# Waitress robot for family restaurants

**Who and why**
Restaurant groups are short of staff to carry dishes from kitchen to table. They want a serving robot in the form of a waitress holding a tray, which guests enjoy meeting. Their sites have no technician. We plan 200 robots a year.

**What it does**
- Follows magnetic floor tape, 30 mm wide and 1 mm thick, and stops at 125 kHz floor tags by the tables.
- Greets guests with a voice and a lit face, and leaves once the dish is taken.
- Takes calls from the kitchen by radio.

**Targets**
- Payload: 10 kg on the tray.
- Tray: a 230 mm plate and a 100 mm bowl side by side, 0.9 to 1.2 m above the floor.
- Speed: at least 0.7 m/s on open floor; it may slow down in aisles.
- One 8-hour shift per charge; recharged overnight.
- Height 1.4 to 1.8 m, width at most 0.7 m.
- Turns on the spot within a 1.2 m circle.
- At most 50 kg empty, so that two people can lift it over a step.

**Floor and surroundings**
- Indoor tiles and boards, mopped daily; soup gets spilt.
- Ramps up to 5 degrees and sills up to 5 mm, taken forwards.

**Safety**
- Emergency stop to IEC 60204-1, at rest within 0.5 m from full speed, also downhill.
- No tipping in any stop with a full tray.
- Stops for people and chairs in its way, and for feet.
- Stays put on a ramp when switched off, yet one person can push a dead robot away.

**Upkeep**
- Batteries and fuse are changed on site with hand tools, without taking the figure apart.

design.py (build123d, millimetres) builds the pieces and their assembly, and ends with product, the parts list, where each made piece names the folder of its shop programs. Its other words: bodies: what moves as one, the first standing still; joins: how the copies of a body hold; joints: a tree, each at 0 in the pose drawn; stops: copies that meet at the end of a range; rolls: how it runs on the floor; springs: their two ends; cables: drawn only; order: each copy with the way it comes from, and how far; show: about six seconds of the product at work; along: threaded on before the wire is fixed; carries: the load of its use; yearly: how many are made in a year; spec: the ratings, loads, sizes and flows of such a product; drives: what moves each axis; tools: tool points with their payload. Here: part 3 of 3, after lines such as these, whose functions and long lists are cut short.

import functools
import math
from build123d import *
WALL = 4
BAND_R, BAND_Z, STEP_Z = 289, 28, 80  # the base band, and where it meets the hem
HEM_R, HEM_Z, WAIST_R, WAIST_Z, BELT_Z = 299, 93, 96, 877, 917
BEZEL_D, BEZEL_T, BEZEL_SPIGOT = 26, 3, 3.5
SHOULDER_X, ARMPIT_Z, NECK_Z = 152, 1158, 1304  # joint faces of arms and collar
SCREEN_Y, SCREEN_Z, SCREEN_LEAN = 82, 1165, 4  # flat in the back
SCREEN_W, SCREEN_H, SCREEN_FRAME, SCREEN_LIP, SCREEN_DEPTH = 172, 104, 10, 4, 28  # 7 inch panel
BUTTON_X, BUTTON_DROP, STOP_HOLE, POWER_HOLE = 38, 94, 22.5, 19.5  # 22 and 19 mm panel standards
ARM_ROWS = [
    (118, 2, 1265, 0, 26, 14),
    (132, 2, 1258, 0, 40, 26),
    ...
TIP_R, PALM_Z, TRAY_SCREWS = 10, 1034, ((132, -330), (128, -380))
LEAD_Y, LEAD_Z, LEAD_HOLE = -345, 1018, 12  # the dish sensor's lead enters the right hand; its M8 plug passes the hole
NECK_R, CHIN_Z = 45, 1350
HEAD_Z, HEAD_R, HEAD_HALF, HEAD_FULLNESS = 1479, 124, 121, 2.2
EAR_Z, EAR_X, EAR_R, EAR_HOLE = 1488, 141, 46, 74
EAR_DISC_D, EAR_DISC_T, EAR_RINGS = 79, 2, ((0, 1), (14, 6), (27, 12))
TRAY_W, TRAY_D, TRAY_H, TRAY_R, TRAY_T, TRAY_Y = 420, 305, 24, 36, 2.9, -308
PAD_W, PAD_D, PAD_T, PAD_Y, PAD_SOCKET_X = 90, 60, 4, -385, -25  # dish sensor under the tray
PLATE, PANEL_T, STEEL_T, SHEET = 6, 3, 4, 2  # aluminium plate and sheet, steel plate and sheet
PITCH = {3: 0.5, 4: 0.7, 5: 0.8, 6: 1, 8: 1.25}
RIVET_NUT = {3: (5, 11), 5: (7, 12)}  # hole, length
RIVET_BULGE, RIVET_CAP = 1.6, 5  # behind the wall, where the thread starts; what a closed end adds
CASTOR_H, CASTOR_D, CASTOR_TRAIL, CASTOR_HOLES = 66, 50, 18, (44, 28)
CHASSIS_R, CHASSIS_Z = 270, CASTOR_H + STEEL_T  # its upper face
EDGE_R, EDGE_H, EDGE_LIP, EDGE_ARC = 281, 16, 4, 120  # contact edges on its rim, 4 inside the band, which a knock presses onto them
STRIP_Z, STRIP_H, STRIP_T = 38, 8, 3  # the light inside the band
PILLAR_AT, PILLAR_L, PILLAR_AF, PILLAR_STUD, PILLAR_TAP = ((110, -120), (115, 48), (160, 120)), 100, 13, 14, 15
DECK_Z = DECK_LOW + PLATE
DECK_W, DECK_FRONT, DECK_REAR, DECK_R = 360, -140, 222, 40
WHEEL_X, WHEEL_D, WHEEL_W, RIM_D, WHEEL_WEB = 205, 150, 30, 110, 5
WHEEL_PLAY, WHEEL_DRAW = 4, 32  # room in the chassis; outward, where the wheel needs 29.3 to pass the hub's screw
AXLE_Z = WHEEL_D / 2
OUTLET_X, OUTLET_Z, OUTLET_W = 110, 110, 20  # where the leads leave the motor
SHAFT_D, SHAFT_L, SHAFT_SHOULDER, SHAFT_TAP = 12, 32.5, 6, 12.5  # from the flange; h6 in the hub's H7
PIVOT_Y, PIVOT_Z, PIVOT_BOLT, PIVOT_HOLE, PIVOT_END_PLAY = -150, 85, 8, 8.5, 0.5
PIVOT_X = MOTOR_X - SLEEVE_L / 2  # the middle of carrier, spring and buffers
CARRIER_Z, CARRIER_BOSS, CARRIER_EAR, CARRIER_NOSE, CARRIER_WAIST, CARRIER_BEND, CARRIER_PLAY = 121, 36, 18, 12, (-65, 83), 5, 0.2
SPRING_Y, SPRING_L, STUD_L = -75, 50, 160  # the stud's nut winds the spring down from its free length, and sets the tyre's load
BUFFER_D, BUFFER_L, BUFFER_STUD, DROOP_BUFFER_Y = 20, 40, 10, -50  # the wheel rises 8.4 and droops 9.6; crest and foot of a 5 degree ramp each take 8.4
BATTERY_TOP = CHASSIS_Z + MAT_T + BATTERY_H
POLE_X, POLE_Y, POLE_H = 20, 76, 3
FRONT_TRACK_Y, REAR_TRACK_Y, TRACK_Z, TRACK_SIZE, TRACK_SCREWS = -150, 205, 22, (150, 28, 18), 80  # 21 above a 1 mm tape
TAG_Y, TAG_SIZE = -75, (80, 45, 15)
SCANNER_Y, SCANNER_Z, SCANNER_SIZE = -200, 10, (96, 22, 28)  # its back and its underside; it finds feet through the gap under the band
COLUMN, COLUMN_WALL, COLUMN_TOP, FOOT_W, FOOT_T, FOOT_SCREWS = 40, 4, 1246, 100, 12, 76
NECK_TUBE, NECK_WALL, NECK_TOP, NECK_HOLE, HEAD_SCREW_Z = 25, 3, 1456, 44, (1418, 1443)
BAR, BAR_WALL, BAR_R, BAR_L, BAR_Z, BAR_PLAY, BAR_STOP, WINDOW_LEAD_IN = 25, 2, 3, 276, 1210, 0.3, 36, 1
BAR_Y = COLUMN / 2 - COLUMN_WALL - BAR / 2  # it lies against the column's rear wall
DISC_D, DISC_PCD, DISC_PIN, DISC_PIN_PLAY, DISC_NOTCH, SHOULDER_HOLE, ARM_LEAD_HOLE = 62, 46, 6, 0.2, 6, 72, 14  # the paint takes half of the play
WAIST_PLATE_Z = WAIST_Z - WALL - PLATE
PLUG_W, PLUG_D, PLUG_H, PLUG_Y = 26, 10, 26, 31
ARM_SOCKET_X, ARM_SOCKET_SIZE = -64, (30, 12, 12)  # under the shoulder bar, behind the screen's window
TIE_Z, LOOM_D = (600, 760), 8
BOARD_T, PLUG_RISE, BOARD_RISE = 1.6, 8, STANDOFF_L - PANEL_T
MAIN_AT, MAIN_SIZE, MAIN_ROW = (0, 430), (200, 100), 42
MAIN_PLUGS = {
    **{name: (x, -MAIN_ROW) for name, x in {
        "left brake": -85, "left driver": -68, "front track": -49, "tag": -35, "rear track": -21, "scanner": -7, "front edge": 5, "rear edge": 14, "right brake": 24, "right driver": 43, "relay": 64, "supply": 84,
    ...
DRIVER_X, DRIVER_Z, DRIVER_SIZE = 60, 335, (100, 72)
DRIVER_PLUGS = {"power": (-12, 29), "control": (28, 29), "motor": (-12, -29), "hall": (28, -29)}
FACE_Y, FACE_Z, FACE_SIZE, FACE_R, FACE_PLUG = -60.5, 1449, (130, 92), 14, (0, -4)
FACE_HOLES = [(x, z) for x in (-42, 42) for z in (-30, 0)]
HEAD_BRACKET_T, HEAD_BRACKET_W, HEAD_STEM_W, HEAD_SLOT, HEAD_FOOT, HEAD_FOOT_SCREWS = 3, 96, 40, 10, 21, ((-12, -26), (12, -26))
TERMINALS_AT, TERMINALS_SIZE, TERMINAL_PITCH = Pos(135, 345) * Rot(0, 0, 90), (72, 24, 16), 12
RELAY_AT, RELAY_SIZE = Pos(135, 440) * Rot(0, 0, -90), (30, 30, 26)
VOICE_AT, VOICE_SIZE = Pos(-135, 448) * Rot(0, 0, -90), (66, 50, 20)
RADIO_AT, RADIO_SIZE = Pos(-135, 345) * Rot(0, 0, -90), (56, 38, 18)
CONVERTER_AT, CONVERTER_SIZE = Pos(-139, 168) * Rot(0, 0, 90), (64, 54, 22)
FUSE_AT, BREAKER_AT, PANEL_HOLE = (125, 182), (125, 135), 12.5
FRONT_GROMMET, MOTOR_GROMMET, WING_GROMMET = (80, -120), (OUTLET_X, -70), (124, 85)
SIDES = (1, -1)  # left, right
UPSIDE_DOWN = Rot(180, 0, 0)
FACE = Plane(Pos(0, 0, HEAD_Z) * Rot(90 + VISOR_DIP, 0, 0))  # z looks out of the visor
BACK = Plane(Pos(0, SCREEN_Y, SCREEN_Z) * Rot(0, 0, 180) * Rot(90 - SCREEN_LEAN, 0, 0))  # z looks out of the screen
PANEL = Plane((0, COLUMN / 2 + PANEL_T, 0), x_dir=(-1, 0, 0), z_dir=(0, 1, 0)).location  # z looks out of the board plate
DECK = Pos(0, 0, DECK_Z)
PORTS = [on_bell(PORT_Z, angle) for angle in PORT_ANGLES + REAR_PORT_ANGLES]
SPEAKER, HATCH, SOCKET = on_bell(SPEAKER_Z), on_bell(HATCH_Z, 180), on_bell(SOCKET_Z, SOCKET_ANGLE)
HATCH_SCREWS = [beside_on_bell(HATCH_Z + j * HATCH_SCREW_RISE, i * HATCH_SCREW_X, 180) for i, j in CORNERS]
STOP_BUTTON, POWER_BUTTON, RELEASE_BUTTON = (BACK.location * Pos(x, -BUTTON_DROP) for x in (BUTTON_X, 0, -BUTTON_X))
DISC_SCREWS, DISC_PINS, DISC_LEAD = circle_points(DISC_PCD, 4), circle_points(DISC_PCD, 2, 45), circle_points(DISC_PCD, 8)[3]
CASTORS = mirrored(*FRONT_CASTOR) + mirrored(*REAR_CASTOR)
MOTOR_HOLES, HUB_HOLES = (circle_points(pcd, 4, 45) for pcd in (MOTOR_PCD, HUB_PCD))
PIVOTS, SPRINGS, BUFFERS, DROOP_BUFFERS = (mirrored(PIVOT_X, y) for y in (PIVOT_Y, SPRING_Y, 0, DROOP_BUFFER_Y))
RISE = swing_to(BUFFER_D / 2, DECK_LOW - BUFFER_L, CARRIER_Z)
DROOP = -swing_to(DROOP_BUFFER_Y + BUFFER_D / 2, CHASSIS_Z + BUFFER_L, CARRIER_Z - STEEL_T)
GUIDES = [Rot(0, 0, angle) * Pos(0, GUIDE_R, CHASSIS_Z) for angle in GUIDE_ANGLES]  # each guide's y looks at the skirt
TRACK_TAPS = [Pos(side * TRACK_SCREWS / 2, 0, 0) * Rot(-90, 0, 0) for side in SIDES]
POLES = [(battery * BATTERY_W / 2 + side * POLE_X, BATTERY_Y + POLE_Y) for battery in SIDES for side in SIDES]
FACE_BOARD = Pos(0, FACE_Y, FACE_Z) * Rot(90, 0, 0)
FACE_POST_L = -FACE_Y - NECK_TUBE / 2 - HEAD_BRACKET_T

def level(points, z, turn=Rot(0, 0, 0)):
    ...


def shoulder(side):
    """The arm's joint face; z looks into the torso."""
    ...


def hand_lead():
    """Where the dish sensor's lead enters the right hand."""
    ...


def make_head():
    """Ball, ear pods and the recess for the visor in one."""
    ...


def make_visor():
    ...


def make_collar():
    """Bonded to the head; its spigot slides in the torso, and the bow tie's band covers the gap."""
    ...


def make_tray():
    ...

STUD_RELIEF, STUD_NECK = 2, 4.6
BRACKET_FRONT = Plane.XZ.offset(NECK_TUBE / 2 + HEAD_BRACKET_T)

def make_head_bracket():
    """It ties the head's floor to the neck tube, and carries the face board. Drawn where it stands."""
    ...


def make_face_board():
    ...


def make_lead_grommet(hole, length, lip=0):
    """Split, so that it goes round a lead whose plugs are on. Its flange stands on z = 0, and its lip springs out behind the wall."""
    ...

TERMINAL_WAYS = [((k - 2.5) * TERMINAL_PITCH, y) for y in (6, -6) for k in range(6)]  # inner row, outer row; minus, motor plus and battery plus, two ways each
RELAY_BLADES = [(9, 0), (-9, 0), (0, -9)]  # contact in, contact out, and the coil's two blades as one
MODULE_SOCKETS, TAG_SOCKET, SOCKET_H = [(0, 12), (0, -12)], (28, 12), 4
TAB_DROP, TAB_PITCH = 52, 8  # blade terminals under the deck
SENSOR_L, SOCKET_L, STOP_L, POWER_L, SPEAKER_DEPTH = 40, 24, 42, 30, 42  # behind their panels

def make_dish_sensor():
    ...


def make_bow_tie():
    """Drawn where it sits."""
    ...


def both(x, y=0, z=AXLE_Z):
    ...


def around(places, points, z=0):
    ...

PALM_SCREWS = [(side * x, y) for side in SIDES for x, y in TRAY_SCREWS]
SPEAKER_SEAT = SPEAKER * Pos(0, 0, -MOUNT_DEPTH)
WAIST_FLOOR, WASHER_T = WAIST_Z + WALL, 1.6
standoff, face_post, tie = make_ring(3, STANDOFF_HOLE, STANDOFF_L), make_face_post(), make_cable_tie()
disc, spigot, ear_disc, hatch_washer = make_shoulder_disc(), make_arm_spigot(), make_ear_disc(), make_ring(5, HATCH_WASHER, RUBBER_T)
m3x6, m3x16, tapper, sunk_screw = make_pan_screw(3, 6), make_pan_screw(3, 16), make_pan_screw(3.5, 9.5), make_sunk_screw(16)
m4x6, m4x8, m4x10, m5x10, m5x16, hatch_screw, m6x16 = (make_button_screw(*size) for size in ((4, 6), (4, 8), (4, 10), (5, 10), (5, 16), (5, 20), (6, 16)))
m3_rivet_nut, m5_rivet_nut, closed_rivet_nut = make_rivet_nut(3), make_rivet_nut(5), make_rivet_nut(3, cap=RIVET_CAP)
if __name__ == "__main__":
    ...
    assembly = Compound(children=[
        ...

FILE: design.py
        shoulder(-1) * Pos(*DISC_LEAD, PLATE) * make_lead_grommet(DISC_NOTCH, PLATE),  # Lead grommet-1
        hand_lead() * make_lead_grommet(LEAD_HOLE, WALL + 1, lip=0.7),  # Hand grommet-1
        *[place * closed_rivet_nut for place in level(PALM_SCREWS, PALM_Z)],  # Palm rivet nut
        Pos(0, TRAY_Y, PALM_Z) * make_tray(),  # Tray-1
        *[place * sunk_screw for place in level(PALM_SCREWS, PALM_Z + TRAY_T)],  # Tray screw
        Pos(0, PAD_Y, PALM_Z) * make_dish_sensor(),  # Dish sensor-1

        Pos(0, 0, NECK_Z) * make_collar(),  # Collar-1
        Pos(0, 0, 0) * make_bow_tie(),  # Bow tie-1
        Pos(0, 0, 0) * make_head(),  # Head-1
        *[place * ear_disc for place in both(EAR_X - WALL - EAR_DISC_T, 0, EAR_Z)],  # Ear disc
        Pos(0, 0, 0) * make_head_bracket(),  # Head bracket-1
        *[place * m4x10 for place in level(HEAD_FOOT_SCREWS, CHIN_Z, UPSIDE_DOWN)],  # Chin screw
        *[place * m5x16 for place in around([BRACKET_FRONT.location], [(0, z) for z in HEAD_SCREW_Z])],  # Neck screw
        *[place * face_post for place in around([FACE_BOARD], FACE_HOLES, -FACE_POST_L)],  # Face post
        FACE_BOARD * make_face_board(),  # Face board-1
        *[place * m3x6 for place in around([FACE_BOARD], FACE_HOLES, BOARD_T)],  # Face screw
        FACE.location * make_visor(),  # Visor-1
    ])


# ================================================================ the product
def many(name, count, first=1):
    return [f"{name}-{k}" for k in range(first, first + count)]


def made(folder, material, finish, **more):
    return {"folder": folder, "material": material, "finish": finish, **more}


def bought(name, material, finish, grams, *threads, **more):
    return {"bought": name, "material": material, "finish": finish, "grams": grams, **({"threads": list(threads)} if threads else {}), **more}


def thread(d, z0, z1, male=False, pitch=None, at=Pos(0, 0, 0)):
    return {"male": male, "d": d, "pitch": pitch or PITCH[d], "from": list((at * Pos(0, 0, z0)).position), "to": list((at * Pos(0, 0, z1)).position)}


def tapped(places, d, depth):
    return [thread(d, 0, -depth, at=place) for place in places]


def rivet_nut(d, wall=WALL, cap=0):
    name = f"{'closed' if cap else 'open'} blind rivet nut M{d}, reduced head"
    return bought(name, STEEL, ZINC, d * d / 10, thread(d, -wall - RIVET_BULGE, -RIVET_NUT[d][1] - max(cap - 1, 0)), set=True)


def panel_nut(d, pitch, high, grams):
    return bought(f"panel nut M{d} x {pitch}", "brass C360", "nickel", grams, thread(d, 0, high, pitch=pitch))


STEEL, ALUMINIUM, SHEET_ALUMINIUM = "mild steel S235", "aluminium 6061-T6", "aluminium 5052-H32"
ZINC, BARE, WHITE, ORANGE, BLACK = "zinc steel", "aluminium", "#f4f3ec paint", "#f0a038 paint", "black plastic"
GEAR_MOTOR = "brushless gear motor 24 V 50 W 3000 rpm, planetary 30:1 for 450 N radial load, with Hall encoder and spring-applied brake 0.1 N m 24 V 3 W, 60 mm flange"
CASTOR, WHEEL = "swivel castor 50 mm with ball race and polyurethane tread, 40 kg", "drive wheel 150 x 30, polyurethane tyre on aluminium rim"

PIECES = {
    "Skirt": made("skirt", "PA6", WHITE),
    "Torso": made("torso", "PA6", ORANGE),
    "Left arm": made("left_arm", "PA6", WHITE),
    "Right arm": made("right_arm", "PA6", WHITE),
    "Head": made("head", "PA6", WHITE),
    "Visor": made("visor", "acrylic", "#101c80 clear"),
    "Ear disc": made("ear_disc", "ABS", "#f4f3ec plastic"),
    "Collar": made("collar", "ABS", "#f4f3ec plastic"),
    "Hatch": made("hatch", "ABS", "#f4f3ec plastic"),
    "Tray": made("tray", "ABS", "#f4f3ec plastic"),
    "Sensor bezel": made("sensor_bezel", "acetal (POM)", BLACK, threads=[thread(18, BEZEL_T, -BEZEL_SPIGOT, pitch=1)]),
    "Speaker mount": made("speaker_mount", "PETG", BLACK),
    "Chassis plate": made("chassis_plate", STEEL, ZINC),
    "Deck": made("deck", ALUMINIUM, BARE),
    "Board plate": made("board_plate", SHEET_ALUMINIUM, BARE),
    "Pillar": made("pillar", "free-cutting steel 11SMnPb30", ZINC, threads=[thread(6, -STUD_RELIEF, -PILLAR_STUD, True), thread(6, PILLAR_L, PILLAR_L - PILLAR_TAP)]),
    "Battery mat": made("battery_mat", "rubber", "black rubber"),
    "Battery strap": made("battery_strap", STEEL, ZINC),
    "Battery angle": made("battery_angle", STEEL, ZINC),
    "Track bracket": made("track_bracket", SHEET_ALUMINIUM, BARE),
    "Skirt guide": made("skirt_guide", STEEL, ZINC),
    "Left drive carrier": made("left_drive_carrier", STEEL, ZINC),
    "Right drive carrier": made("right_drive_carrier", STEEL, ZINC),
    "Pivot block": made("pivot_block", ALUMINIUM, BARE),

    "Pivot sleeve": made("pivot_sleeve", "stainless steel 303", "stainless steel"),
    "Spring cap": made("spring_cap", ALUMINIUM, BARE),
    "Hub": made("hub", "free-cutting steel 11SMnPb30", "blackened steel"),
    "Spring": made("spring", "spring steel", "steel"),
    "Column foot": made("column_foot", ALUMINIUM, BARE),
    "Column": made("column", ALUMINIUM, BARE),
    "Column cap": made("column_cap", ALUMINIUM, BARE),
    "Neck tube": made("neck_tube", ALUMINIUM, BARE),
    "Shoulder bar": made("shoulder_bar", STEEL, ZINC),
    "Bar stop": made("bar_stop", STEEL, ZINC),
    "Arm spigot": made("arm_spigot", ALUMINIUM, BARE),
    "Shoulder disc": made("shoulder_disc", ALUMINIUM, BARE),
    "Waist plate": made("waist_plate", ALUMINIUM, BARE),
    "Head bracket": made("head_bracket", STEEL, ZINC),
    "Main board": made("main_board", "FR4", "green plastic"),
    "Driver board": made("driver_board", "FR4", "green plastic"),
    "Face board": made("face_board", "FR4", BLACK),

    "Gear motor": bought(GEAR_MOTOR, ALUMINIUM, "dark grey paint", 1560, *tapped(level(MOTOR_HOLES, 0), 5, 12)),
    "Gear motor shaft": bought(GEAR_MOTOR, "steel C45", "steel", 48, thread(5, SHAFT_L, SHAFT_L - SHAFT_TAP)),
    "Hub washer": bought("wide ribbed locking washer 5.3 x 20 x 1.5", "spring steel", ZINC, 3.4),
    "Wheel rim": bought(WHEEL, ALUMINIUM, BARE, 180),
    "Tyre": bought(WHEEL, "TPU", "black rubber", 285),
    **{name: bought("flanged plain bush 16 x 18 x 12, dry-running polymer", "acetal (POM)", "dark grey plastic", 1.2) for name in ("Pivot bush", "Seat bush")},
    "Buffer": bought("rubber buffer 20 x 40 with a steel stud M6 x 10", "rubber NR", "black rubber", 20, thread(6, 0, BUFFER_STUD, True)),
    "Guide pad": bought("self-adhesive soft EPDM foam block 40 x 40 x 45 with a slip film, 4 N/mm", "foam", "black rubber", 9),
    "Contact edge": bought("clip-on safety contact edge, 570 long, 2 to switch and 6 of overtravel, break contacts 24 V 0.5 A", "rubber EPDM", "black rubber", 130),
    "Castor plate": bought(CASTOR, STEEL, ZINC, 44),
    "Castor fork": bought(CASTOR, STEEL, ZINC, 74),
    "Castor wheel": bought(CASTOR, "PA6", "dark grey plastic", 44),
    "Battery": bought("sealed lead gel battery 12 V 20 Ah", "ABS", "dark grey plastic", 6000),  # of this and the other bought units, the material is the case's
    "Pole boot": bought("insulating boot for an M5 battery pole", "rubber EPDM", "black rubber", 1.2),
    "Strap pad": bought("self-adhesive EPDM foam strip 20 x 10, 130 long", "foam", "black rubber", 3.5),
    "Side pad": bought("self-adhesive EPDM foam strip 18 x 6 with a slip film, 30 long", "foam", "black rubber", 0.45),
    "Fuse holder": bought("panel fuse holder with fuse 15 A 32 V", "bakelite", BLACK, 14, thread(12, 0, -16, True, 1)),
    "Circuit breaker": bought("thermal circuit breaker 10 A 32 V, push to reset", "bakelite", BLACK, 25, thread(12, -PLATE, 7, True, 1)),
    "Terminal block": bought("barrier terminal block, 6 ways bridged in pairs, 25 A, with cover", "PA6", BLACK, 60),
    "Motor relay": bought("relay, coil 12 V 0.15 A, contact 30 A 28 V", "PA6", BLACK, 38),
    "Converter": bought("DC-DC converter 24 V to 12 V 5 A 60 W, potted", ALUMINIUM, BARE, 120),
    "Voice module": bought("MP3 voice module 12 V with amplifier 5 W, serial input", "ABS", BLACK, 55),
    "Radio module": bought("radio modem 433 MHz 5 V 0.1 W, serial, with aerial", ALUMINIUM, "dark grey paint", 50),
    "Track sensor": bought("magnetic guide sensor, 16 Hall points, 12 V 0.6 W, RS-485", ALUMINIUM, "dark grey paint", 130, *tapped(TRACK_TAPS, 4, 9)),
    "Foot scanner": bought("solid-state line lidar, flat fan of 100 degrees, 0.05 to 1 m, class 1, 12 V 0.6 W, RS-485", "ABS", BLACK, 60, *tapped(TRACK_TAPS, 4, 9)),
    "Tag reader": bought("RFID floor tag reader 125 kHz 12 V 0.6 W, RS-485", "ABS", BLACK, 70),
    "Obstacle sensor": bought("ultrasonic range sensor M18, 58 kHz, oval beam 40 x 80 degrees, 0.15 to 2 m, 12 V 0.3 W, trigger input and NPN echo-time output", "PBT-GF30", BLACK, 30, thread(18, BEZEL_T - 0.5, 8 - SENSOR_L, True, 1)),
    "Charge socket": bought("charge socket M18, 3 poles, 29 V 5 A", "zinc", "nickel", 22, thread(18, 0, -SOCKET_L, True, 1)),
    "Stop button": bought("emergency stop button 22 mm, latching, break contact 24 V 3 A", "PA6", "#c8201c plastic", 45, thread(22, 0, -16, True, 1.5)),
    "Power button": bought("latching push switch 19 mm, 24 V 5 A", "stainless steel 304", "stainless steel", 25, thread(19, 0, -16, True, 1)),
    "Release button": bought("momentary push switch 19 mm, 24 V 5 A", "stainless steel 304", "stainless steel", 25, thread(19, 0, -16, True, 1)),
    "Touch screen": bought("touch screen panel 7 inch with four 5 mm flange holes, 12 V 4 W, RS-485", "ABS", BLACK, 480),
    "Speaker": bought("loudspeaker 4 inch, 8 ohm 5 W", STEEL, "black paint", 260),
    "Dish sensor": bought("capacitive dish sensor pad 12 V 0.1 W with M8 socket, self-adhesive", "PET", "#f4f3ec plastic", 20),
    "Light strip": bought("side-bending LED strip, green, 12 V 4 W, self-adhesive", "silicone", "#9fe0b0 plastic", 45),
    "Waist plug": bought("panel plug and socket, 12 poles, keyed, 5 A", "PA6", "white plastic", 12),
    "Arm socket": bought("M8 plug and socket, 3 poles, keyed, in a self-adhesive holder", "PA6", BLACK, 8),
    "Bow tie": bought("ready-tied satin bow tie on an elastic band", "fabric", "#f0a020 fabric", 18),
    "Cable tie": bought("cable tie 4.8 x 200", "PA6", BLACK, 1.2, flexible=True),
    "Deck grommet": bought("grommet for a 20 hole in 6 mm", "rubber EPDM", "black rubber", 1.5),
    "Chassis grommet": bought("grommet for a 20 hole in 4 mm", "rubber EPDM", "black rubber", 1.2),
    "Lead grommet": bought("split grommet for a 6 hole, for a 3 lead", "rubber EPDM", "black rubber", 0.2),
    "Hand grommet": bought("split grommet for a 12 hole, for a 3 lead", "rubber EPDM", "white rubber", 0.9),
    "Waist washer": bought("wide conical spring washer 6.4 x 18 x 1.6", "spring steel", ZINC, 2.8),
    "Tray screw": bought("countersunk sealing screw M3 x 16 with O-ring", "stainless steel 304", "stainless steel", 1, thread(3, -2, -16, True)),
    "Port washer": bought("rubber washer 18 x 26 x 2", "rubber EPDM", "black rubber", 0.7),
    "Hatch washer": bought("rubber washer 5 x 20 x 2", "rubber EPDM", "white rubber", 0.7),
    "Cover washer": bought("wide washer 5.3 x 20 x 1.5", "stainless steel 304", "stainless steel", 3.4),
    "Screen washer": bought("wide nylon washer 3.2 x 9 x 0.8", "PA6", BLACK, 0.05),
    "Face post": bought("hexagon spacer M3 x 45, male and female", "brass C360", "brass", 9, thread(3, 0, -6, True), thread(3, FACE_POST_L, FACE_POST_L - 8)),
    "Panel nut": panel_nut(12, 1, 3, 2),
    "Port nut": panel_nut(18, 1, 4, 8),
    "Button nut": panel_nut(19, 1, 3, 3.4),
    "Stop button nut": panel_nut(22, 1.5, 4, 7),
    **{name: rivet_nut(d) for name, d in (("Hatch rivet nut", 5), ("Shoulder rivet nut", 5), ("Screen rivet nut", 3))},
    **{name: rivet_nut(5, wall) for name, wall in (("Neck rivet nut", NECK_WALL), ("Column rivet nut", COLUMN_WALL))},
    "Palm rivet nut": rivet_nut(3, cap=RIVET_CAP),  # nothing that is spilt gets into the arm
    # The screws of drives, guides, pillars and skeleton go in with medium thread lock, which is no piece here
    **{name: {"bought": size} for size, names in {
        "ISO7045 M3x6": ("Board screw", "Face screw"),
        "ISO7045 M3x16": ("Screen screw",),
        "ISO7380 M4x6": ("Underside screw", "Battery screw"),
        "ISO7380 M4x8": ("Track sensor screw", "Module screw", "Converter screw", "Strap screw"),
        "ISO7380 M4x10": ("Chin screw",),
        "ISO7380 M5x10": ("Hub screw", "Wheel screw", "Guide screw"),
        "ISO7380 M5x16": ("Castor screw", "Neck screw", "Plate screw"),
        "ISO7380 M5x20": ("Hatch screw",),
        "ISO7380 M6x16": ("Block screw", "Deck screw"),
        "ISO4762 M5x12": ("Motor screw",),
        "ISO4762 M5x20": ("Shoulder screw",),
        "ISO4762 M6x20": ("Spigot screw", "Waist screw"),
        "ISO4762 M6x25": ("Foot screw",),
        "ISO4762 M8x70": ("Pivot bolt",),
        "ISO4017 M8x160": ("Spring stud",),
        "ISO4032 M8": ("Stud nut",),
        "TAPPING 3.5x9.5": ("Speaker screw",),
        "ISO7040 M5": ("Castor nut",),
        "ISO7040 M6": ("Pillar nut",),
        "ISO7040 M8": ("Pivot nut", "Preload nut"),
        "ISO2338 6x12": ("Shoulder pin", "Block pin"),
        "ISO2338 8x20": ("Waist pin",),
        "STANDOFF M3x12": ("Standoff",),
        "CLINCH M4": ("Clinch nut",),
        "CLINCH M6": ("Foot nut", "Waist nut"),
    }.items() for name in names},
}

HANDS = [("left", 1, 1), ("right", -1, 2)]  # name, side, number of its copies
CASTOR_NAMES = ["front left", "front right", "rear left", "rear right"]
UP, DOWN, FRONT, REAR = [0, 0, 1], [0, 0, -1], [0, -1, 0], [0, 1, 0]


def share(name, count, n):
    """The n-th set of so many copies."""
    return many(name, count, count * (n - 1) + 1)


def one_each(n, *names):
    return [f"{name}-{n}" for name in names]


BODIES, JOINTS, STOPS, JOINS = {"frame": []}, [], [], []
for hand, side, n in HANDS:
    carrier = f"{hand.title()} drive carrier-1"
    BODIES[f"{hand} drive"] = [carrier, *one_each(n, "Gear motor", "Pivot sleeve", "Pivot bolt", "Pivot nut", "Seat bush"), *share("Motor screw", 4, n)]
    BODIES[f"{hand} wheel"] = [*one_each(n, "Gear motor shaft", "Hub", "Hub washer", "Hub screw", "Wheel rim", "Tyre"), *share("Wheel screw", 4, n)]
    JOINTS += [
        {"name": f"{hand} suspension", "type": "hinge", "on": "frame", "moves": f"{hand} drive", "at": [side * PIVOT_X, PIVOT_Y, PIVOT_Z], "axis": [1, 0, 0], "range": [-DROOP, RISE]},
        {"name": f"{hand} wheel", "type": "hinge", "on": f"{hand} drive", "moves": f"{hand} wheel", "at": [side * WHEEL_X, 0, AXLE_Z], "axis": [1, 0, 0]},
    ]
    STOPS += [
        {"joint": f"{hand} suspension", "at": RISE, "between": [carrier, f"Buffer-{n}"]},
        {"joint": f"{hand} suspension", "at": -DROOP, "between": [carrier, f"Buffer-{n + 2}"]},
    ]
    JOINS += [
        *([copy, f"Pivot block-{n}", "press"] for copy in share("Pivot bush", 2, n) + share("Block pin", 2, n)),
        [f"Seat bush-{n}", carrier, "press"],
        [f"Contact edge-{n}", "Chassis plate-1", "clamp"],
        [f"Arm spigot-{n}", f"Shoulder disc-{n}", "weld"],
        *([pin, f"Shoulder disc-{n}", "press"] for pin in share("Shoulder pin", 2, n)),
        *([nut, f"{hand.title()} arm-1", "crimp"] for nut in share("Shoulder rivet nut", 4, n) + share("Palm rivet nut", 2, n)),
        [f"Ear disc-{n}", "Head-1", "glue"],
        [f"Cable tie-{n}", "Column-1", "tie"],
        [f"Strap pad-{n}", f"Battery strap-{n}", "glue"],
        *([boot, f"Battery-{n}", "press"] for boot in share("Pole boot", 2, n)),
    ]
for n, (corner, (x, y)) in enumerate(zip(CASTOR_NAMES, CASTORS), 1):
    BODIES[f"{corner} fork"], BODIES[f"{corner} castor"] = [f"Castor fork-{n}"], [f"Castor wheel-{n}"]
    JOINTS += [
        {"name": f"{corner} swivel", "type": "hinge", "on": "frame", "moves": f"{corner} fork", "at": [x, y, CASTOR_H], "axis": UP},
        {"name": f"{corner} castor", "type": "hinge", "on": f"{corner} fork", "moves": f"{corner} castor", "at": [x, y + CASTOR_TRAIL, CASTOR_D / 2], "axis": [1, 0, 0]},
    ]
JOINS += [
    ["Column-1", "Column foot-1", "weld"], ["Column cap-1", "Column-1", "weld"], ["Neck tube-1", "Column cap-1", "weld"],
    ["Waist plate-1", "Column-1", "weld"], ["Bar stop-1", "Shoulder bar-1", "weld"],
    *([*one_each(n, "Side pad", "Battery angle"), "glue"] for n in range(1, 7)),
    *([*one_each(n, "Guide pad", "Skirt guide"), "glue"] for n in range(1, 4)),
    *([copy, "Deck-1", "press"] for copy in many("Foot nut", 4)),
    *([copy, "Board plate-1", "press"] for copy in many("Standoff", 14) + many("Clinch nut", 8)),
    *([copy, "Waist plate-1", "press"] for copy in many("Waist nut", 3) + many("Waist pin", 2)),
    *([copy, "Head bracket-1", "press"] for copy in many("Clinch nut", 2, 9)),
    *([copy, "Deck-1", "snap"] for copy in many("Deck grommet", 5)),
    *([copy, "Chassis plate-1", "snap"] for copy in many("Chassis grommet", 2)),
    ["Waist plug-1", "Waist plate-1", "snap"], ["Lead grommet-1", "Shoulder disc-2", "press"], ["Hand grommet-1", "Right arm-1", "snap"],
    # rivet nuts are upset behind their walls by a pulling tool
    *([nut, "Neck tube-1", "crimp"] for nut in many("Neck rivet nut", 2)),
    *([nut, "Column-1", "crimp"] for nut in many("Column rivet nut", 2)),
    *([nut, "Skirt-1", "crimp"] for nut in many("Hatch rivet nut", 4)),
    *([nut, "Torso-1", "crimp"] for nut in many("Screen rivet nut", 4)),
    ["Visor-1", "Head-1", "glue"],  # on transfer tape, which is cut and renewed to reach the face board
    ["Speaker mount-1", "Skirt-1", "glue"], ["Dish sensor-1", "Tray-1", "glue"], ["Light strip-1", "Skirt-1", "glue"],
    ["Collar-1", "Head-1", "glue"], ["Arm socket-1", "Shoulder bar-1", "glue"],
    ["Bow tie-1", "Collar-1", "tie"],  # its elastic band is hooked shut behind the neck
]


# ---------------------------------------------------------------- order of assembly
def put(copies, way=None, travel=30):
    return {"put": [copies] if isinstance(copies, str) else copies, **({"from": [round(v, 6) for v in way], "travel": travel} if way else {})}


def group(name, *steps):
    return {"group": name, "steps": list(steps)}


def out_of(place, sense=1):
    """The way that a place's z looks."""
    return list(Plane(place).z_dir * sense)


def drive_unit(hand, side, n):
    out, back = [side, 0, 0], [-side, 0, 0]
    return [
        group(
            f"{hand} pivot", put(f"Pivot block-{n}"), put(share("Block pin", 2, n), DOWN),
            *(put(copy, [way, 0, 0]) for copy, way in zip(share("Pivot bush", 2, n), SIDES)), put(f"Pivot sleeve-{n}", out, 60),
        ),
        put(f"@{hand} pivot", UP), put(share("Block screw", 2, n), DOWN),
        group(
            f"{hand} drive unit", put(f"{hand.title()} drive carrier-1"), put(f"Seat bush-{n}", DOWN),
            put(one_each(n, "Gear motor", "Gear motor shaft"), back, 130), put(share("Motor screw", 4, n), out),
            put(f"Hub-{n}", out), put(f"Hub washer-{n}", out), put(f"Hub screw-{n}", out),
        ),
        put(f"@{hand} drive unit", UP, 200), put(f"Pivot bolt-{n}", out, 75), put(f"Pivot nut-{n}", back, 15),
    ]


def wheel(hand, side, n):
    """From below, the way it is changed."""
    return [{"put": one_each(n, "Wheel rim", "Tyre"), "path": [[side * (WHEEL_DRAW - 1), 0, 0], [0, 0, -WHEEL_D]]}, put(share("Wheel screw", 4, n), [side, 0, 0], 20)]


def through_window(copy, *moves):
    """Into the torso by the screen's window."""
    return {"put": [copy], "path": [*moves, [0, 200, 0]]}


def arm_unit(hand, side, n):
    back, lead = [-side, 0, 0], side < 0
    return [
        group(f"{hand} spigot", put(f"Shoulder disc-{n}"), put(f"Arm spigot-{n}", back), put(share("Shoulder pin", 2, n), back), *([put("Lead grommet-1", back)] if lead else [])),
        group(
            f"{hand} arm", put(f"{hand.title()} arm-1"), put(share("Shoulder rivet nut", 4, n), back), put(share("Palm rivet nut", 2, n), UP), *([put("Hand grommet-1", back)] if lead else []),
            put(f"@{hand} spigot", back), put(share("Shoulder screw", 4, n), back),
        ),
        put(f"@{hand} arm", [side, 0, 0], 170), put(share("Spigot screw", 2, n), REAR),
    ]


# Fuse, breaker, converter, relay, terminals and boards are reached through the hatch; with their straps off, the batteries rise 65 and slide out of it.
# With the base on blocks, a wheel is unscrewed, drawn off its hub and dropped through the chassis. The shells lift off upward.
# The skirt's guides are left loose and slid in while the skirt is lowered. Then each is slid out until its pad is squeezed by 6 and the band stands evenly round the edges.
# The obstacle sensors are turned by their marks, so that their beams stand upright, before their nuts are tightened.
ORDER = [
    put("Chassis plate-1"), put(many("Chassis grommet", 2), UP), put("Contact edge-1", FRONT), put("Contact edge-2", REAR),
    *(step for n, (sensor, way) in enumerate((("Track sensor-1", REAR), ("Track sensor-2", FRONT), ("Foot scanner-1", REAR)), 1) for step in (
        group(f"floor sensor {n}", put(sensor), put(f"Track bracket-{n}", way), put(share("Track sensor screw", 2, n), way)),
        put(f"@floor sensor {n}", DOWN),
    )),
    put("Tag reader-1", DOWN), put(many("Underside screw", 8), DOWN),
    put("Battery mat-1", UP), put(many("Battery angle", 6), UP), put(many("Battery screw", 12), UP), put(many("Side pad", 6), UP),
    put(many("Spring stud", 2), DOWN, 170), put(many("Stud nut", 2), UP, 170), put(many("Buffer", 2, 3), UP),
    *(step for hand in HANDS for step in drive_unit(*hand)), *(put(many(name, 2), UP, 120) for name in ("Spring", "Spring cap", "Preload nut")),
    put(many("Pillar", 6), UP), put(many("Pillar nut", 6), DOWN),
    *(put(one_each(n, "Castor plate", "Castor fork", "Castor wheel"), DOWN) for n in range(1, 5)),
    put(many("Castor screw", 16), DOWN), put(many("Castor nut", 16), UP),
    *(step for n, place in enumerate(GUIDES, 1) for step in (group(f"guide {n}", put(f"Skirt guide-{n}"), put(f"Guide pad-{n}", list(Plane(place).y_dir))), put(f"@guide {n}", UP))),
    put(many("Guide screw", 6), DOWN),
    group(
        "deck", put("Deck-1"), put(many("Foot nut", 4), DOWN), put(many("Buffer", 2), DOWN), put(many("Deck grommet", 5), UP),
        put("Fuse holder-1", UP, 70), put("Panel nut-1", DOWN, 60), put("Circuit breaker-1", DOWN), put("Panel nut-2", UP),
        put("Converter-1", UP), put(many("Converter screw", 2), UP),
    ),
    put("@deck", UP, 60), put(many("Deck screw", 6), UP),
    *(step for hand in HANDS for step in wheel(*hand)),
    group(
        "column", put("Column foot-1"), put("Column-1", UP), put("Waist plate-1", UP, 400), put("Column cap-1", UP), put("Neck tube-1", UP),
        put(many("Neck rivet nut", 2), FRONT), put(many("Column rivet nut", 2), REAR), put(many("Waist nut", 3), DOWN), put(many("Waist pin", 2), UP), put("Waist plug-1", DOWN),
    ),
    put("@column", UP), put(many("Foot screw", 4), UP),
    group(
        "board plate", put("Board plate-1"), put(many("Standoff", 14) + many("Clinch nut", 8), FRONT),
        put([*many("Driver board", 2), *one_each(1, "Main board", "Terminal block", "Motor relay", "Voice module", "Radio module")], REAR), put(many("Board screw", 14) + many("Module screw", 8), REAR),
    ),
    put("@board plate", REAR), put(many("Plate screw", 2), REAR), {"put": many("Cable tie", 2), "in_place": "tied"},
    *({"put": [f"Battery-{n}"], "path": [[0, 0, 65], [0, 200, 0]]} for n in (1, 2)), put(many("Pole boot", 4), UP),
    *(step for n in (1, 2) for step in (group(f"strap {n}", put(f"Battery strap-{n}"), put(f"Strap pad-{n}", DOWN)), put(f"@strap {n}", UP, 80))), put(many("Strap screw", 4), UP),
    group("speaker", put("Speaker mount-1"), put("Speaker-1", out_of(SPEAKER, -1)), put(many("Speaker screw", 4), out_of(SPEAKER, -1))),
    group(
        "skirt", put("Skirt-1"), *(put(f"Hatch rivet nut-{n}", out_of(place)) for n, place in enumerate(HATCH_SCREWS, 1)),
        {"put": ["@speaker"], "path": [list(Vector(out_of(SPEAKER)) * -40), [0, 0, -820]]},
        *(step for n, place in enumerate(PORTS, 1) for step in (put(f"Sensor bezel-{n}", out_of(place)), put(f"Obstacle sensor-{n}", out_of(place, -1)))),
        put("Charge socket-1", out_of(SOCKET)),
        *(put(copy, out_of(place, -1), 60) for n, place in enumerate([*PORTS, SOCKET], 1) for copy in one_each(n, "Port washer", "Port nut")),
        {"put": ["Light strip-1"], "in_place": "wound"},  # off its reel, round the inside of the band
    ),
    put("@skirt", UP, 1450),
    group(
        "torso", put("Torso-1"), put(many("Screen rivet nut", 4), out_of(BACK.location)), put(one_each(1, "Stop button", "Power button", "Release button"), out_of(STOP_BUTTON), 50),
        *(through_window(nut, list(Vector(out_of(STOP_BUTTON)) * -50), [0, 0, BUTTON_DROP]) for nut in ("Stop button nut-1", *many("Button nut", 2))),
    ),
    put("@torso", UP, 600),
    # a long ball-ended key reaches the waist screws through the neck
    *(through_window(copy, [0, 0, 40], [0, -15, SCREEN_Z - WAIST_FLOOR - 40]) for n in (1, 2, 3) for copy in one_each(n, "Waist washer", "Waist screw")),
    group("shoulder bar", put("Shoulder bar-1"), put("Bar stop-1", [1, 0, 0], 130)), put("@shoulder bar", [1, 0, 0], 320), through_window("Arm socket-1", [0, 0, -20]),
    *(step for hand in HANDS for step in arm_unit(*hand)),
    put("Touch screen-1", out_of(BACK.location), 40), *(put(many(name, 4), out_of(BACK.location)) for name in ("Screen washer", "Screen screw")),
    group("head bracket", put("Head bracket-1"), put(many("Clinch nut", 2, 9), UP)),
    group(
        "head", put("Head-1"), *({"put": [f"Ear disc-{n}"], "path": [[-side * (EAR_X - WALL), 0, 0], [0, 0, HEAD_Z - EAR_Z], list(FACE.z_dir * 180)]} for hand, side, n in HANDS),
        {"put": ["@head bracket"], "path": [[0, 0, 70], list(FACE.z_dir * 160)]}, put(many("Chin screw", 2), DOWN), put("Collar-1", DOWN),
    ),
    put("@head", UP, 170), put(many("Neck screw", 2), FRONT), put(many("Face post", 4), FRONT), {"put": ["Face board-1"], "path": [[0, -5, 0], [0, 0, 14], list(FACE.z_dir * 100)]}, put(many("Face screw", 4), FRONT),
    put("Visor-1", out_of(FACE.location)),
    group("tray", put("Tray-1"), put("Dish sensor-1", DOWN)), put("@tray", UP), put(many("Tray screw", 4), UP),
    put("Hatch-1", out_of(HATCH)), *(put(copy, out_of(place)) for n, place in enumerate(HATCH_SCREWS, 1) for copy in one_each(n, "Hatch washer", "Cover washer", "Hatch screw")),
    {"put": ["Bow tie-1"], "in_place": "tied"},
]


def lead(d, finish, *corners, ends_on="frame"):
    """Straight runs between the corners, which are rounded to three and a half diameters."""
    points = [Vector(corner.position if isinstance(corner, Location) else corner) for corner in corners]
    runs = [(b - a).normalized() for a, b in zip(points, points[1:])]
    through = [(points[0], runs[0])]
    for corner, before, after in zip(points[1:], runs, runs[1:]):
        setback = 3.5 * d * math.tan(math.radians(before.get_angle(after)) / 2)
        through += [(corner - before * setback, before), (corner + after * setback, after)]
    through.append((points[-1], runs[-1]))
    return {"d": d, "finish": finish, "through": [[ends_on if k == len(through) - 1 else "frame", [round(v, 2) for v in point], [round(v, 3) for v in way]] for k, (point, way) in enumerate(through)]}


def rise(point, z):
    """A terminal, and the corner plumb above or below it."""
    return [point, (point[0], point[1], z)]


def drop(point, z):
    return rise(point, z)[::-1]


def riser(x, y, z0, z1):
    return [(x, y, z0), (x, y, z1)]


def leave(point, height):
    """A terminal on the board plate, and the corner square before it at that height over the plate."""
    return [PANEL * Pos(*point), PANEL * Pos(point[0], point[1], height)]


def reach(point, height):
    return leave(point, height)[::-1]


def main_plug(name, shift=0):
    return MAIN_AT[0] + MAIN_PLUGS[name][0] + shift, MAIN_AT[1] + MAIN_PLUGS[name][1], BOARD_RISE + BOARD_T + PLUG_RISE


def driver_plug(side, name, shift=0):
    return -side * DRIVER_X + DRIVER_PLUGS[name][0] + shift, DRIVER_Z + DRIVER_PLUGS[name][1], BOARD_RISE + BOARD_T + PLUG_RISE


def on_lid(at, size, socket):
    return tuple((at * Pos(*socket, size[2] + SOCKET_H)).position)


def terminal(way):
    return on_lid(TERMINALS_AT, TERMINALS_SIZE, TERMINAL_WAYS[way])


def relay(blade):
    return on_lid(RELAY_AT, RELAY_SIZE, RELAY_BLADES[blade])


def tab(at, y):
    return at[0], at[1] + y, DECK_Z - TAB_DROP


def to_motor(side, shift):
    """Down from the board plate, forward over the deck, through its grommet and back to the outlet, in a bend that follows the travel."""
    x, y = side * OUTLET_X + shift, MOTOR_GROMMET[1]
    return [(x, 30, 250), *riser(x, y, 210, OUTLET_Z), (x, -OUTLET_W / 2, OUTLET_Z)]


def from_front(shift, z, ahead=0):
    """Up through the front grommets, and back under the board plate."""
    x, y = FRONT_GROMMET[0] + shift, FRONT_GROMMET[1] - ahead
    return [*riser(x, y, z, 205 + ahead), (x + 8, 30, 240 + ahead), (x + 8, 76, 318 + ahead)]


def from_rear(shift, z):
    x, y = -WING_GROMMET[0], WING_GROMMET[1] + shift
    return riser(x, y, z, 320)


def behind(place, *depths):
    return [place * Pos(0, 0, -depth) for depth in depths]


def from_waist(x, z):
    return rise((x, PLUG_Y, WAIST_PLATE_Z + PLUG_H / 2), z)


RED, DARK, GREY = "#c0281e plastic", "black rubber", "grey plastic"
TRACK_LEAD_X, TRACK_TOP, EDGE_TOP = 62, TRACK_Z + TRACK_SIZE[2], CASTOR_H + (STEEL_T + EDGE_H) / 2
SCANNER_LEAD = (SCANNER_SIZE[0] / 2, SCANNER_Y - 10, SCANNER_Z + SCANNER_SIZE[2] - 6)
ARM_LEAD = (shoulder(-1) * Pos(*DISC_LEAD)).position
ARM_PLUG_Z = BAR_Z - (BAR + ARM_SOCKET_SIZE[2]) / 2
PLUS, LEFT_MINUS, RIGHT_PLUS, MINUS = ((x, y, BATTERY_TOP + POLE_H) for x, y in POLES)
NECK_LEAD_X = (NECK_TUBE + NECK_HOLE) / 4

# Rails
#   battery 24 V, 20 Ah: two 12 V gel batteries in series, fuse 15 A, breaker 10 A, terminal block; 2.5 mm2
#   motors 24 V, 2 x 2.6 A rated and 2 x 5 A peak: from the terminal block through the motor relay; 1.5 mm2; the main board senses it, and finds a welded contact
#   switched 24 V, 1.25 A: from the terminal block through a resettable fuse of 1.85 A and a switch on the main board, which opens 4 s after the power button, or after the batteries fall to 21.4 V
#   release 24 V, 0.25 A: from the switched rail while the controller asks for it, and until 1.5 s after the stop button opens; or from the fuse while the release button is held
#   controls 12 V, 1.5 A of 5 A: from the converter, on the switched rail
#   logic 5 V, 0.15 A: regulator on the main board; it also feeds the radio
#   each driver's own 12 V and 5 V, 60 mA, for its gate drivers, controller, current amplifiers and Hall sensors: from the motors' rail
#   charger 29 V, 3 A: charge socket, two diodes on the main board, terminal block; the controller senses it, so that its program can hold the drives
# Loads
#   each gear motor: three phases and a Hall lead from its driver board
#   each brake: a lead from the release rail; without it the springs hold 3 N m at the wheel, where a 5 degree ramp asks 1.7
#   each driver board: power from the terminal block; speed, direction, enable and both contact edges from the main board, tacho and current back to it.
#     It drives and brakes its own wheel in four quadrants, by shunts in the motor's leads: 5 A at most driving, and 1.5 A braking into the batteries, which is 87 N for both wheels
#   stop button, 12 V (IEC 60204-1, category 1): it takes the drivers' enable, and each ramps down by itself at 1 m/s2, in 0.8 s; after 1.5 s a timer drops relay and brakes, all without the controller
#   power button and flat batteries: they take the enable likewise, and the switched rail outlasts the ramp
#   contact edges, 5 V: each goes to both drivers, which stop at their braking limit and bar that way only, so that the robot can back off. From 0.1 m/s that takes 4.5 of the edge's 6 of overtravel
#   track sensors, tag reader, foot scanner, touch screen: 12 V and RS-485 from the main board
#   obstacle sensors: 12 V, a trigger each and one echo line; a decoder fires one at a time, 20 ms apart, and the controller times the echo.
#     It keeps to the speed from which it can stop short of the nearest echo: 0.79 m/s with 1.25 m clear, 0.4 in an aisle of 0.9 m. The outer pair stop it only under 0.25 m
#   foot scanner: it covers the robot's width from 190 ahead of the band, and the robot stops 250 short of what it sees there. It creeps at 0.1 m/s for the first 250 of each start, and when it backs
#   dish sensor: 12 V and an input, by the waist plug and the arm socket
#   face board, light strip: 12 V; the main board switches the mouth and the strip
#   voice module, radio: supply and a serial port on the main board; the speaker hangs on the voice module
# Cables are drawn without their plugs and lugs, and without the loops that let a loosened part be lifted aside
CABLES = [
    lead(4, DARK, *rise(LEFT_MINUS, 264), *drop(RIGHT_PLUS, 264)),  # link between the batteries
    lead(4, RED, *rise(PLUS, 264), *riser(FUSE_AT[0], DECK_REAR + 8, 264, 108), *drop(tab(FUSE_AT, TAB_PITCH / 2), 108)),
    lead(4, RED, *rise(tab(FUSE_AT, -TAB_PITCH / 2), 108), *drop(tab(BREAKER_AT, TAB_PITCH), 108)),
    lead(4, RED, *rise(tab(BREAKER_AT, -TAB_PITCH), 108), *riser(*WING_GROMMET, 108, 240), (96, 38, 268), (-96, 38, 268), *reach(terminal(5), 60)),
    lead(4, DARK, *rise(MINUS, 264), (-150, 180, 264), *reach(terminal(6), 60)),
    lead(4, RED, *leave(terminal(10), 50), *reach(relay(0), 50)),
    lead(4, RED, *leave(relay(1), 60), *reach(terminal(8), 60)),
    *(lead(3, finish, *leave(terminal(way), height), *reach(driver_plug(side, "power", shift), height)) for finish, way, side, shift, height in (
        (DARK, 0, 1, 2, 44), (RED, 2, 1, -2, 48), (DARK, 1, -1, 2, 32), (RED, 3, -1, -2, 36),
    )),
    lead(3, RED, *leave(terminal(4), 40), *reach(main_plug("supply", -2), 40)),
    lead(3, DARK, *leave(terminal(7), 44), *reach(main_plug("supply", 2), 44)),
    lead(3, GREY, *leave(relay(2), 44), *reach(main_plug("relay", -1.5), 44)),
    lead(2, RED, *leave(terminal(9), 54), *reach(main_plug("relay", 2.5), 54)),  # senses the motors' rail
    *(lead(5, GREY, *leave(driver_plug(side, "control"), 38), *reach(main_plug(f"{hand} driver"), 38)) for hand, side, n in HANDS),
    *(cable for hand, side, n in HANDS for cable in (
        lead(5, DARK, *leave(driver_plug(side, "motor"), 44), PANEL * Pos(-side * OUTLET_X, DRIVER_Z - 40, 44), *to_motor(side, 4), ends_on=f"{hand} drive"),
        lead(4, GREY, *leave(driver_plug(side, "hall"), 34), PANEL * Pos(-side * OUTLET_X, DRIVER_Z - 34, 34), *to_motor(side, -1), ends_on=f"{hand} drive"),
        lead(3, DARK, *leave(main_plug(f"{hand} brake"), 56), PANEL * Pos(-side * OUTLET_X, DRIVER_Z - 20, 56), *to_motor(side, -5), ends_on=f"{hand} drive"),
    )),
    lead(4, GREY, *rise((TRACK_LEAD_X, FRONT_TRACK_Y, TRACK_TOP), 55), *from_front(4.5, 55), *reach(main_plug("front track"), 56)),
    lead(4, GREY, *rise((TAG_SOCKET[0], TAG_Y - TAG_SOCKET[1], CASTOR_H - TAG_SIZE[2] - SOCKET_H), 30), *from_front(-4.5, 30), *reach(main_plug("tag"), 56)),
    lead(4, GREY, SCANNER_LEAD, (70, *SCANNER_LEAD[1:]), (72, -174, 48), *from_front(0, 48, ahead=4.5), *reach(main_plug("scanner"), 62)),
    lead(3, DARK, *rise(tuple((Rot(0, 0, 15) * Pos(0, -CHASSIS_R, EDGE_TOP)).position), 92), *from_front(0, 92), *reach(main_plug("front edge"), 74)),
    lead(4, GREY, *rise((-TRACK_LEAD_X, REAR_TRACK_Y, TRACK_TOP), 55), (-85, 130, 55), *from_rear(-2.5, 55), *reach(main_plug("rear track"), 64)),
    lead(3, DARK, *rise(tuple((Rot(0, 0, 25) * Pos(0, CHASSIS_R, EDGE_TOP)).position), 92), *from_rear(2.5, 92), *reach(main_plug("rear edge"), 68)),
    lead(3, DARK, *(Rot(0, 0, 24) * Pos(r, 0, z) for r, z in ((BAND_R - WALL - STRIP_T, STRIP_Z + STRIP_H), (277, 62), (277, 200))), (190, 110, 440), *reach(main_plug("light"), 60)),
    *(lead(4, DARK, *behind(place, SENSOR_L, SENSOR_L + 25), (x, 40, 540), *reach(main_plug(f"port {n}"), 46)) for n, (place, x) in enumerate(zip(PORTS, (-42, -34, 34, 42)), 1)),
    *(lead(4, DARK, *behind(PORTS[n - 1], SENSOR_L, SENSOR_L + 25), *reach(main_plug(f"port {n}"), 70)) for n in (5, 6)),
    lead(3, DARK, *behind(SPEAKER_SEAT, SPEAKER_DEPTH, SPEAKER_DEPTH + 15), (80, -40, 640), (140, 50, 530), *reach(on_lid(VOICE_AT, VOICE_SIZE, MODULE_SOCKETS[1]), 50)),
    lead(4, GREY, *leave(on_lid(VOICE_AT, VOICE_SIZE, MODULE_SOCKETS[0]), 40), *reach(main_plug("voice"), 40)),
    lead(4, GREY, *leave(on_lid(RADIO_AT, RADIO_SIZE, MODULE_SOCKETS[0]), 50), *reach(main_plug("radio"), 50)),
    lead(5, DARK, *rise(on_lid(DECK * CONVERTER_AT, CONVERTER_SIZE, MODULE_SOCKETS[0]), 300), *reach(main_plug("converter"), 70)),
    lead(5, DARK, *behind(SOCKET, SOCKET_L, SOCKET_L + 22), (-125, 170, 350), *reach(main_plug("charger"), 80)),
    lead(LOOM_D, DARK, *leave(main_plug("torso"), 74), *riser(0, (COLUMN + LOOM_D) / 2 + 0.2, 570, 790), *drop((0, PLUG_Y, WAIST_PLATE_Z - PLUG_H / 2), 830)),
    lead(4, GREY, *from_waist(6, 940), *(BACK.location * Pos(-64, -SCREEN_H / 2 - gap, -SCREEN_DEPTH / 2 - 6) for gap in (60, 0))),
    lead(3, RED, *from_waist(-6, 980), *behind(STOP_BUTTON, STOP_L + 14, STOP_L)),
    lead(3, RED, *from_waist(-2, 980), *behind(POWER_BUTTON, POWER_L + 20, POWER_L)),
    lead(3, RED, *from_waist(2, 980), *behind(RELEASE_BUTTON, POWER_L + 20, POWER_L)),
    lead(4, GREY, *from_waist(10, 930), (28, 26, 980), *riser(28, -16, 1100, 1250), *riser(NECK_LEAD_X, 0, 1290, 1482), (0, -32, 1482), *behind(FACE_BOARD * Pos(*FACE_PLUG), -FACE_Y - 32, PLUG_RISE)),
    lead(3, DARK, *from_waist(-10, 930), (-32, 24, 1000), *riser(-32, BAR_Y, 1100, ARM_PLUG_Z), (ARM_SOCKET_X + ARM_SOCKET_SIZE[0] / 2, BAR_Y, ARM_PLUG_Z)),
    lead(  # with a plug at each end; a weighted cord draws it down the right arm and out of the hand, and it hangs in a loop up to the pad
        3, DARK, *((x, BAR_Y, ARM_PLUG_Z) for x in (ARM_SOCKET_X - ARM_SOCKET_SIZE[0] / 2, -92)), *((x, ARM_LEAD.Y, ARM_LEAD.Z) for x in (-118, -184)),
        *((-x, y, z) for x, y, z, *_ in (ARM_ROWS[k] for k in (7, 9, 13, 20, 23))), (-130, LEAD_Y, LEAD_Z), (-78, LEAD_Y, LEAD_Z),
        (-84, -362, 968), (-100, -370, 924), (-79, -370, 894), (-50, -370, 918), (-45, -372, 975), *drop((PAD_SOCKET_X, PAD_Y, PALM_Z - PAD_T - SOCKET_H), 1008),
    ),
]

product = {
    "name": "Restaurant waitress robot",
    "yearly": 200,
    "pieces": PIECES,
    "bodies": BODIES,
    "joins": JOINS,
    "joints": JOINTS,
    "stops": STOPS,
    "springs": [{"copy": f"Spring-{n}", "from": ["frame", [*SPRINGS[n - 1], CARRIER_Z + SPRING_L]], "to": [f"{hand} drive", [*SPRINGS[n - 1], CARRIER_Z]]} for hand, side, n in HANDS],
    # 50 W at 3000 rpm is 0.16 N m; 30:1 at 80% gives 3.8 N m and 100 rpm, which is 0.79 m/s; the drivers' 5 A give the peak
    # The controller ramps at 0.5 m/s2. With 10 kg the rear castors lift at 120 N of braking, 2.2 m/s2; the spring brakes give 100 N, and the tyres slide at 93 to 111 N
    # It is for slopes to 5 degrees and, going forward, sills to 5, which with 10 kg ask 5.5 N m a wheel and a friction of 0.5
    "drives": [{"joint": f"{hand} wheel", "by": one_each(n, "Gear motor", "Gear motor shaft"), "rated": 3.8, "peak": 7, "speed": 600, "brake": True} for hand, side, n in HANDS],
    "tools": [{"on": "Tray-1", "at": [0, TRAY_Y, PALM_Z + TRAY_T], "payload_kg": 10}],
    "carries": [{"on": ["Tray-1"], "newtons": 100}],
    "rolls": {"along": FRONT, "wheels": [[f"{hand} wheel", f"Tyre-{n}"] for hand, side, n in HANDS] + [[f"{corner} castor", f"Castor wheel-{n}"] for n, corner in enumerate(CASTOR_NAMES, 1)]},
    "cables": CABLES,
    "order": ORDER,
    "show": [
        {"light": True, "seconds": 0.5},
        {"move": {"roll": 700}, "seconds": 1.5},
        {"move": {f"{hand} suspension": RISE for hand, side, n in HANDS}, "seconds": 0.3},
        {"move": {f"{hand} suspension": 0 for hand, side, n in HANDS}, "seconds": 0.3},
        {"move": {"roll": 1200}, "seconds": 1},
        {"move": {"roll": 1140, **{f"{corner} swivel": 180 for corner in CASTOR_NAMES}}, "seconds": 0.8},
        {"move": {"roll": 960}, "seconds": 1.8},
    ],
    "spec": {"size": [None, 2 * HEM_R, HEAD_Z + HEAD_HALF], "grams": 40000, "volts": 24, "watts": 50, "run_hours": 8},
}
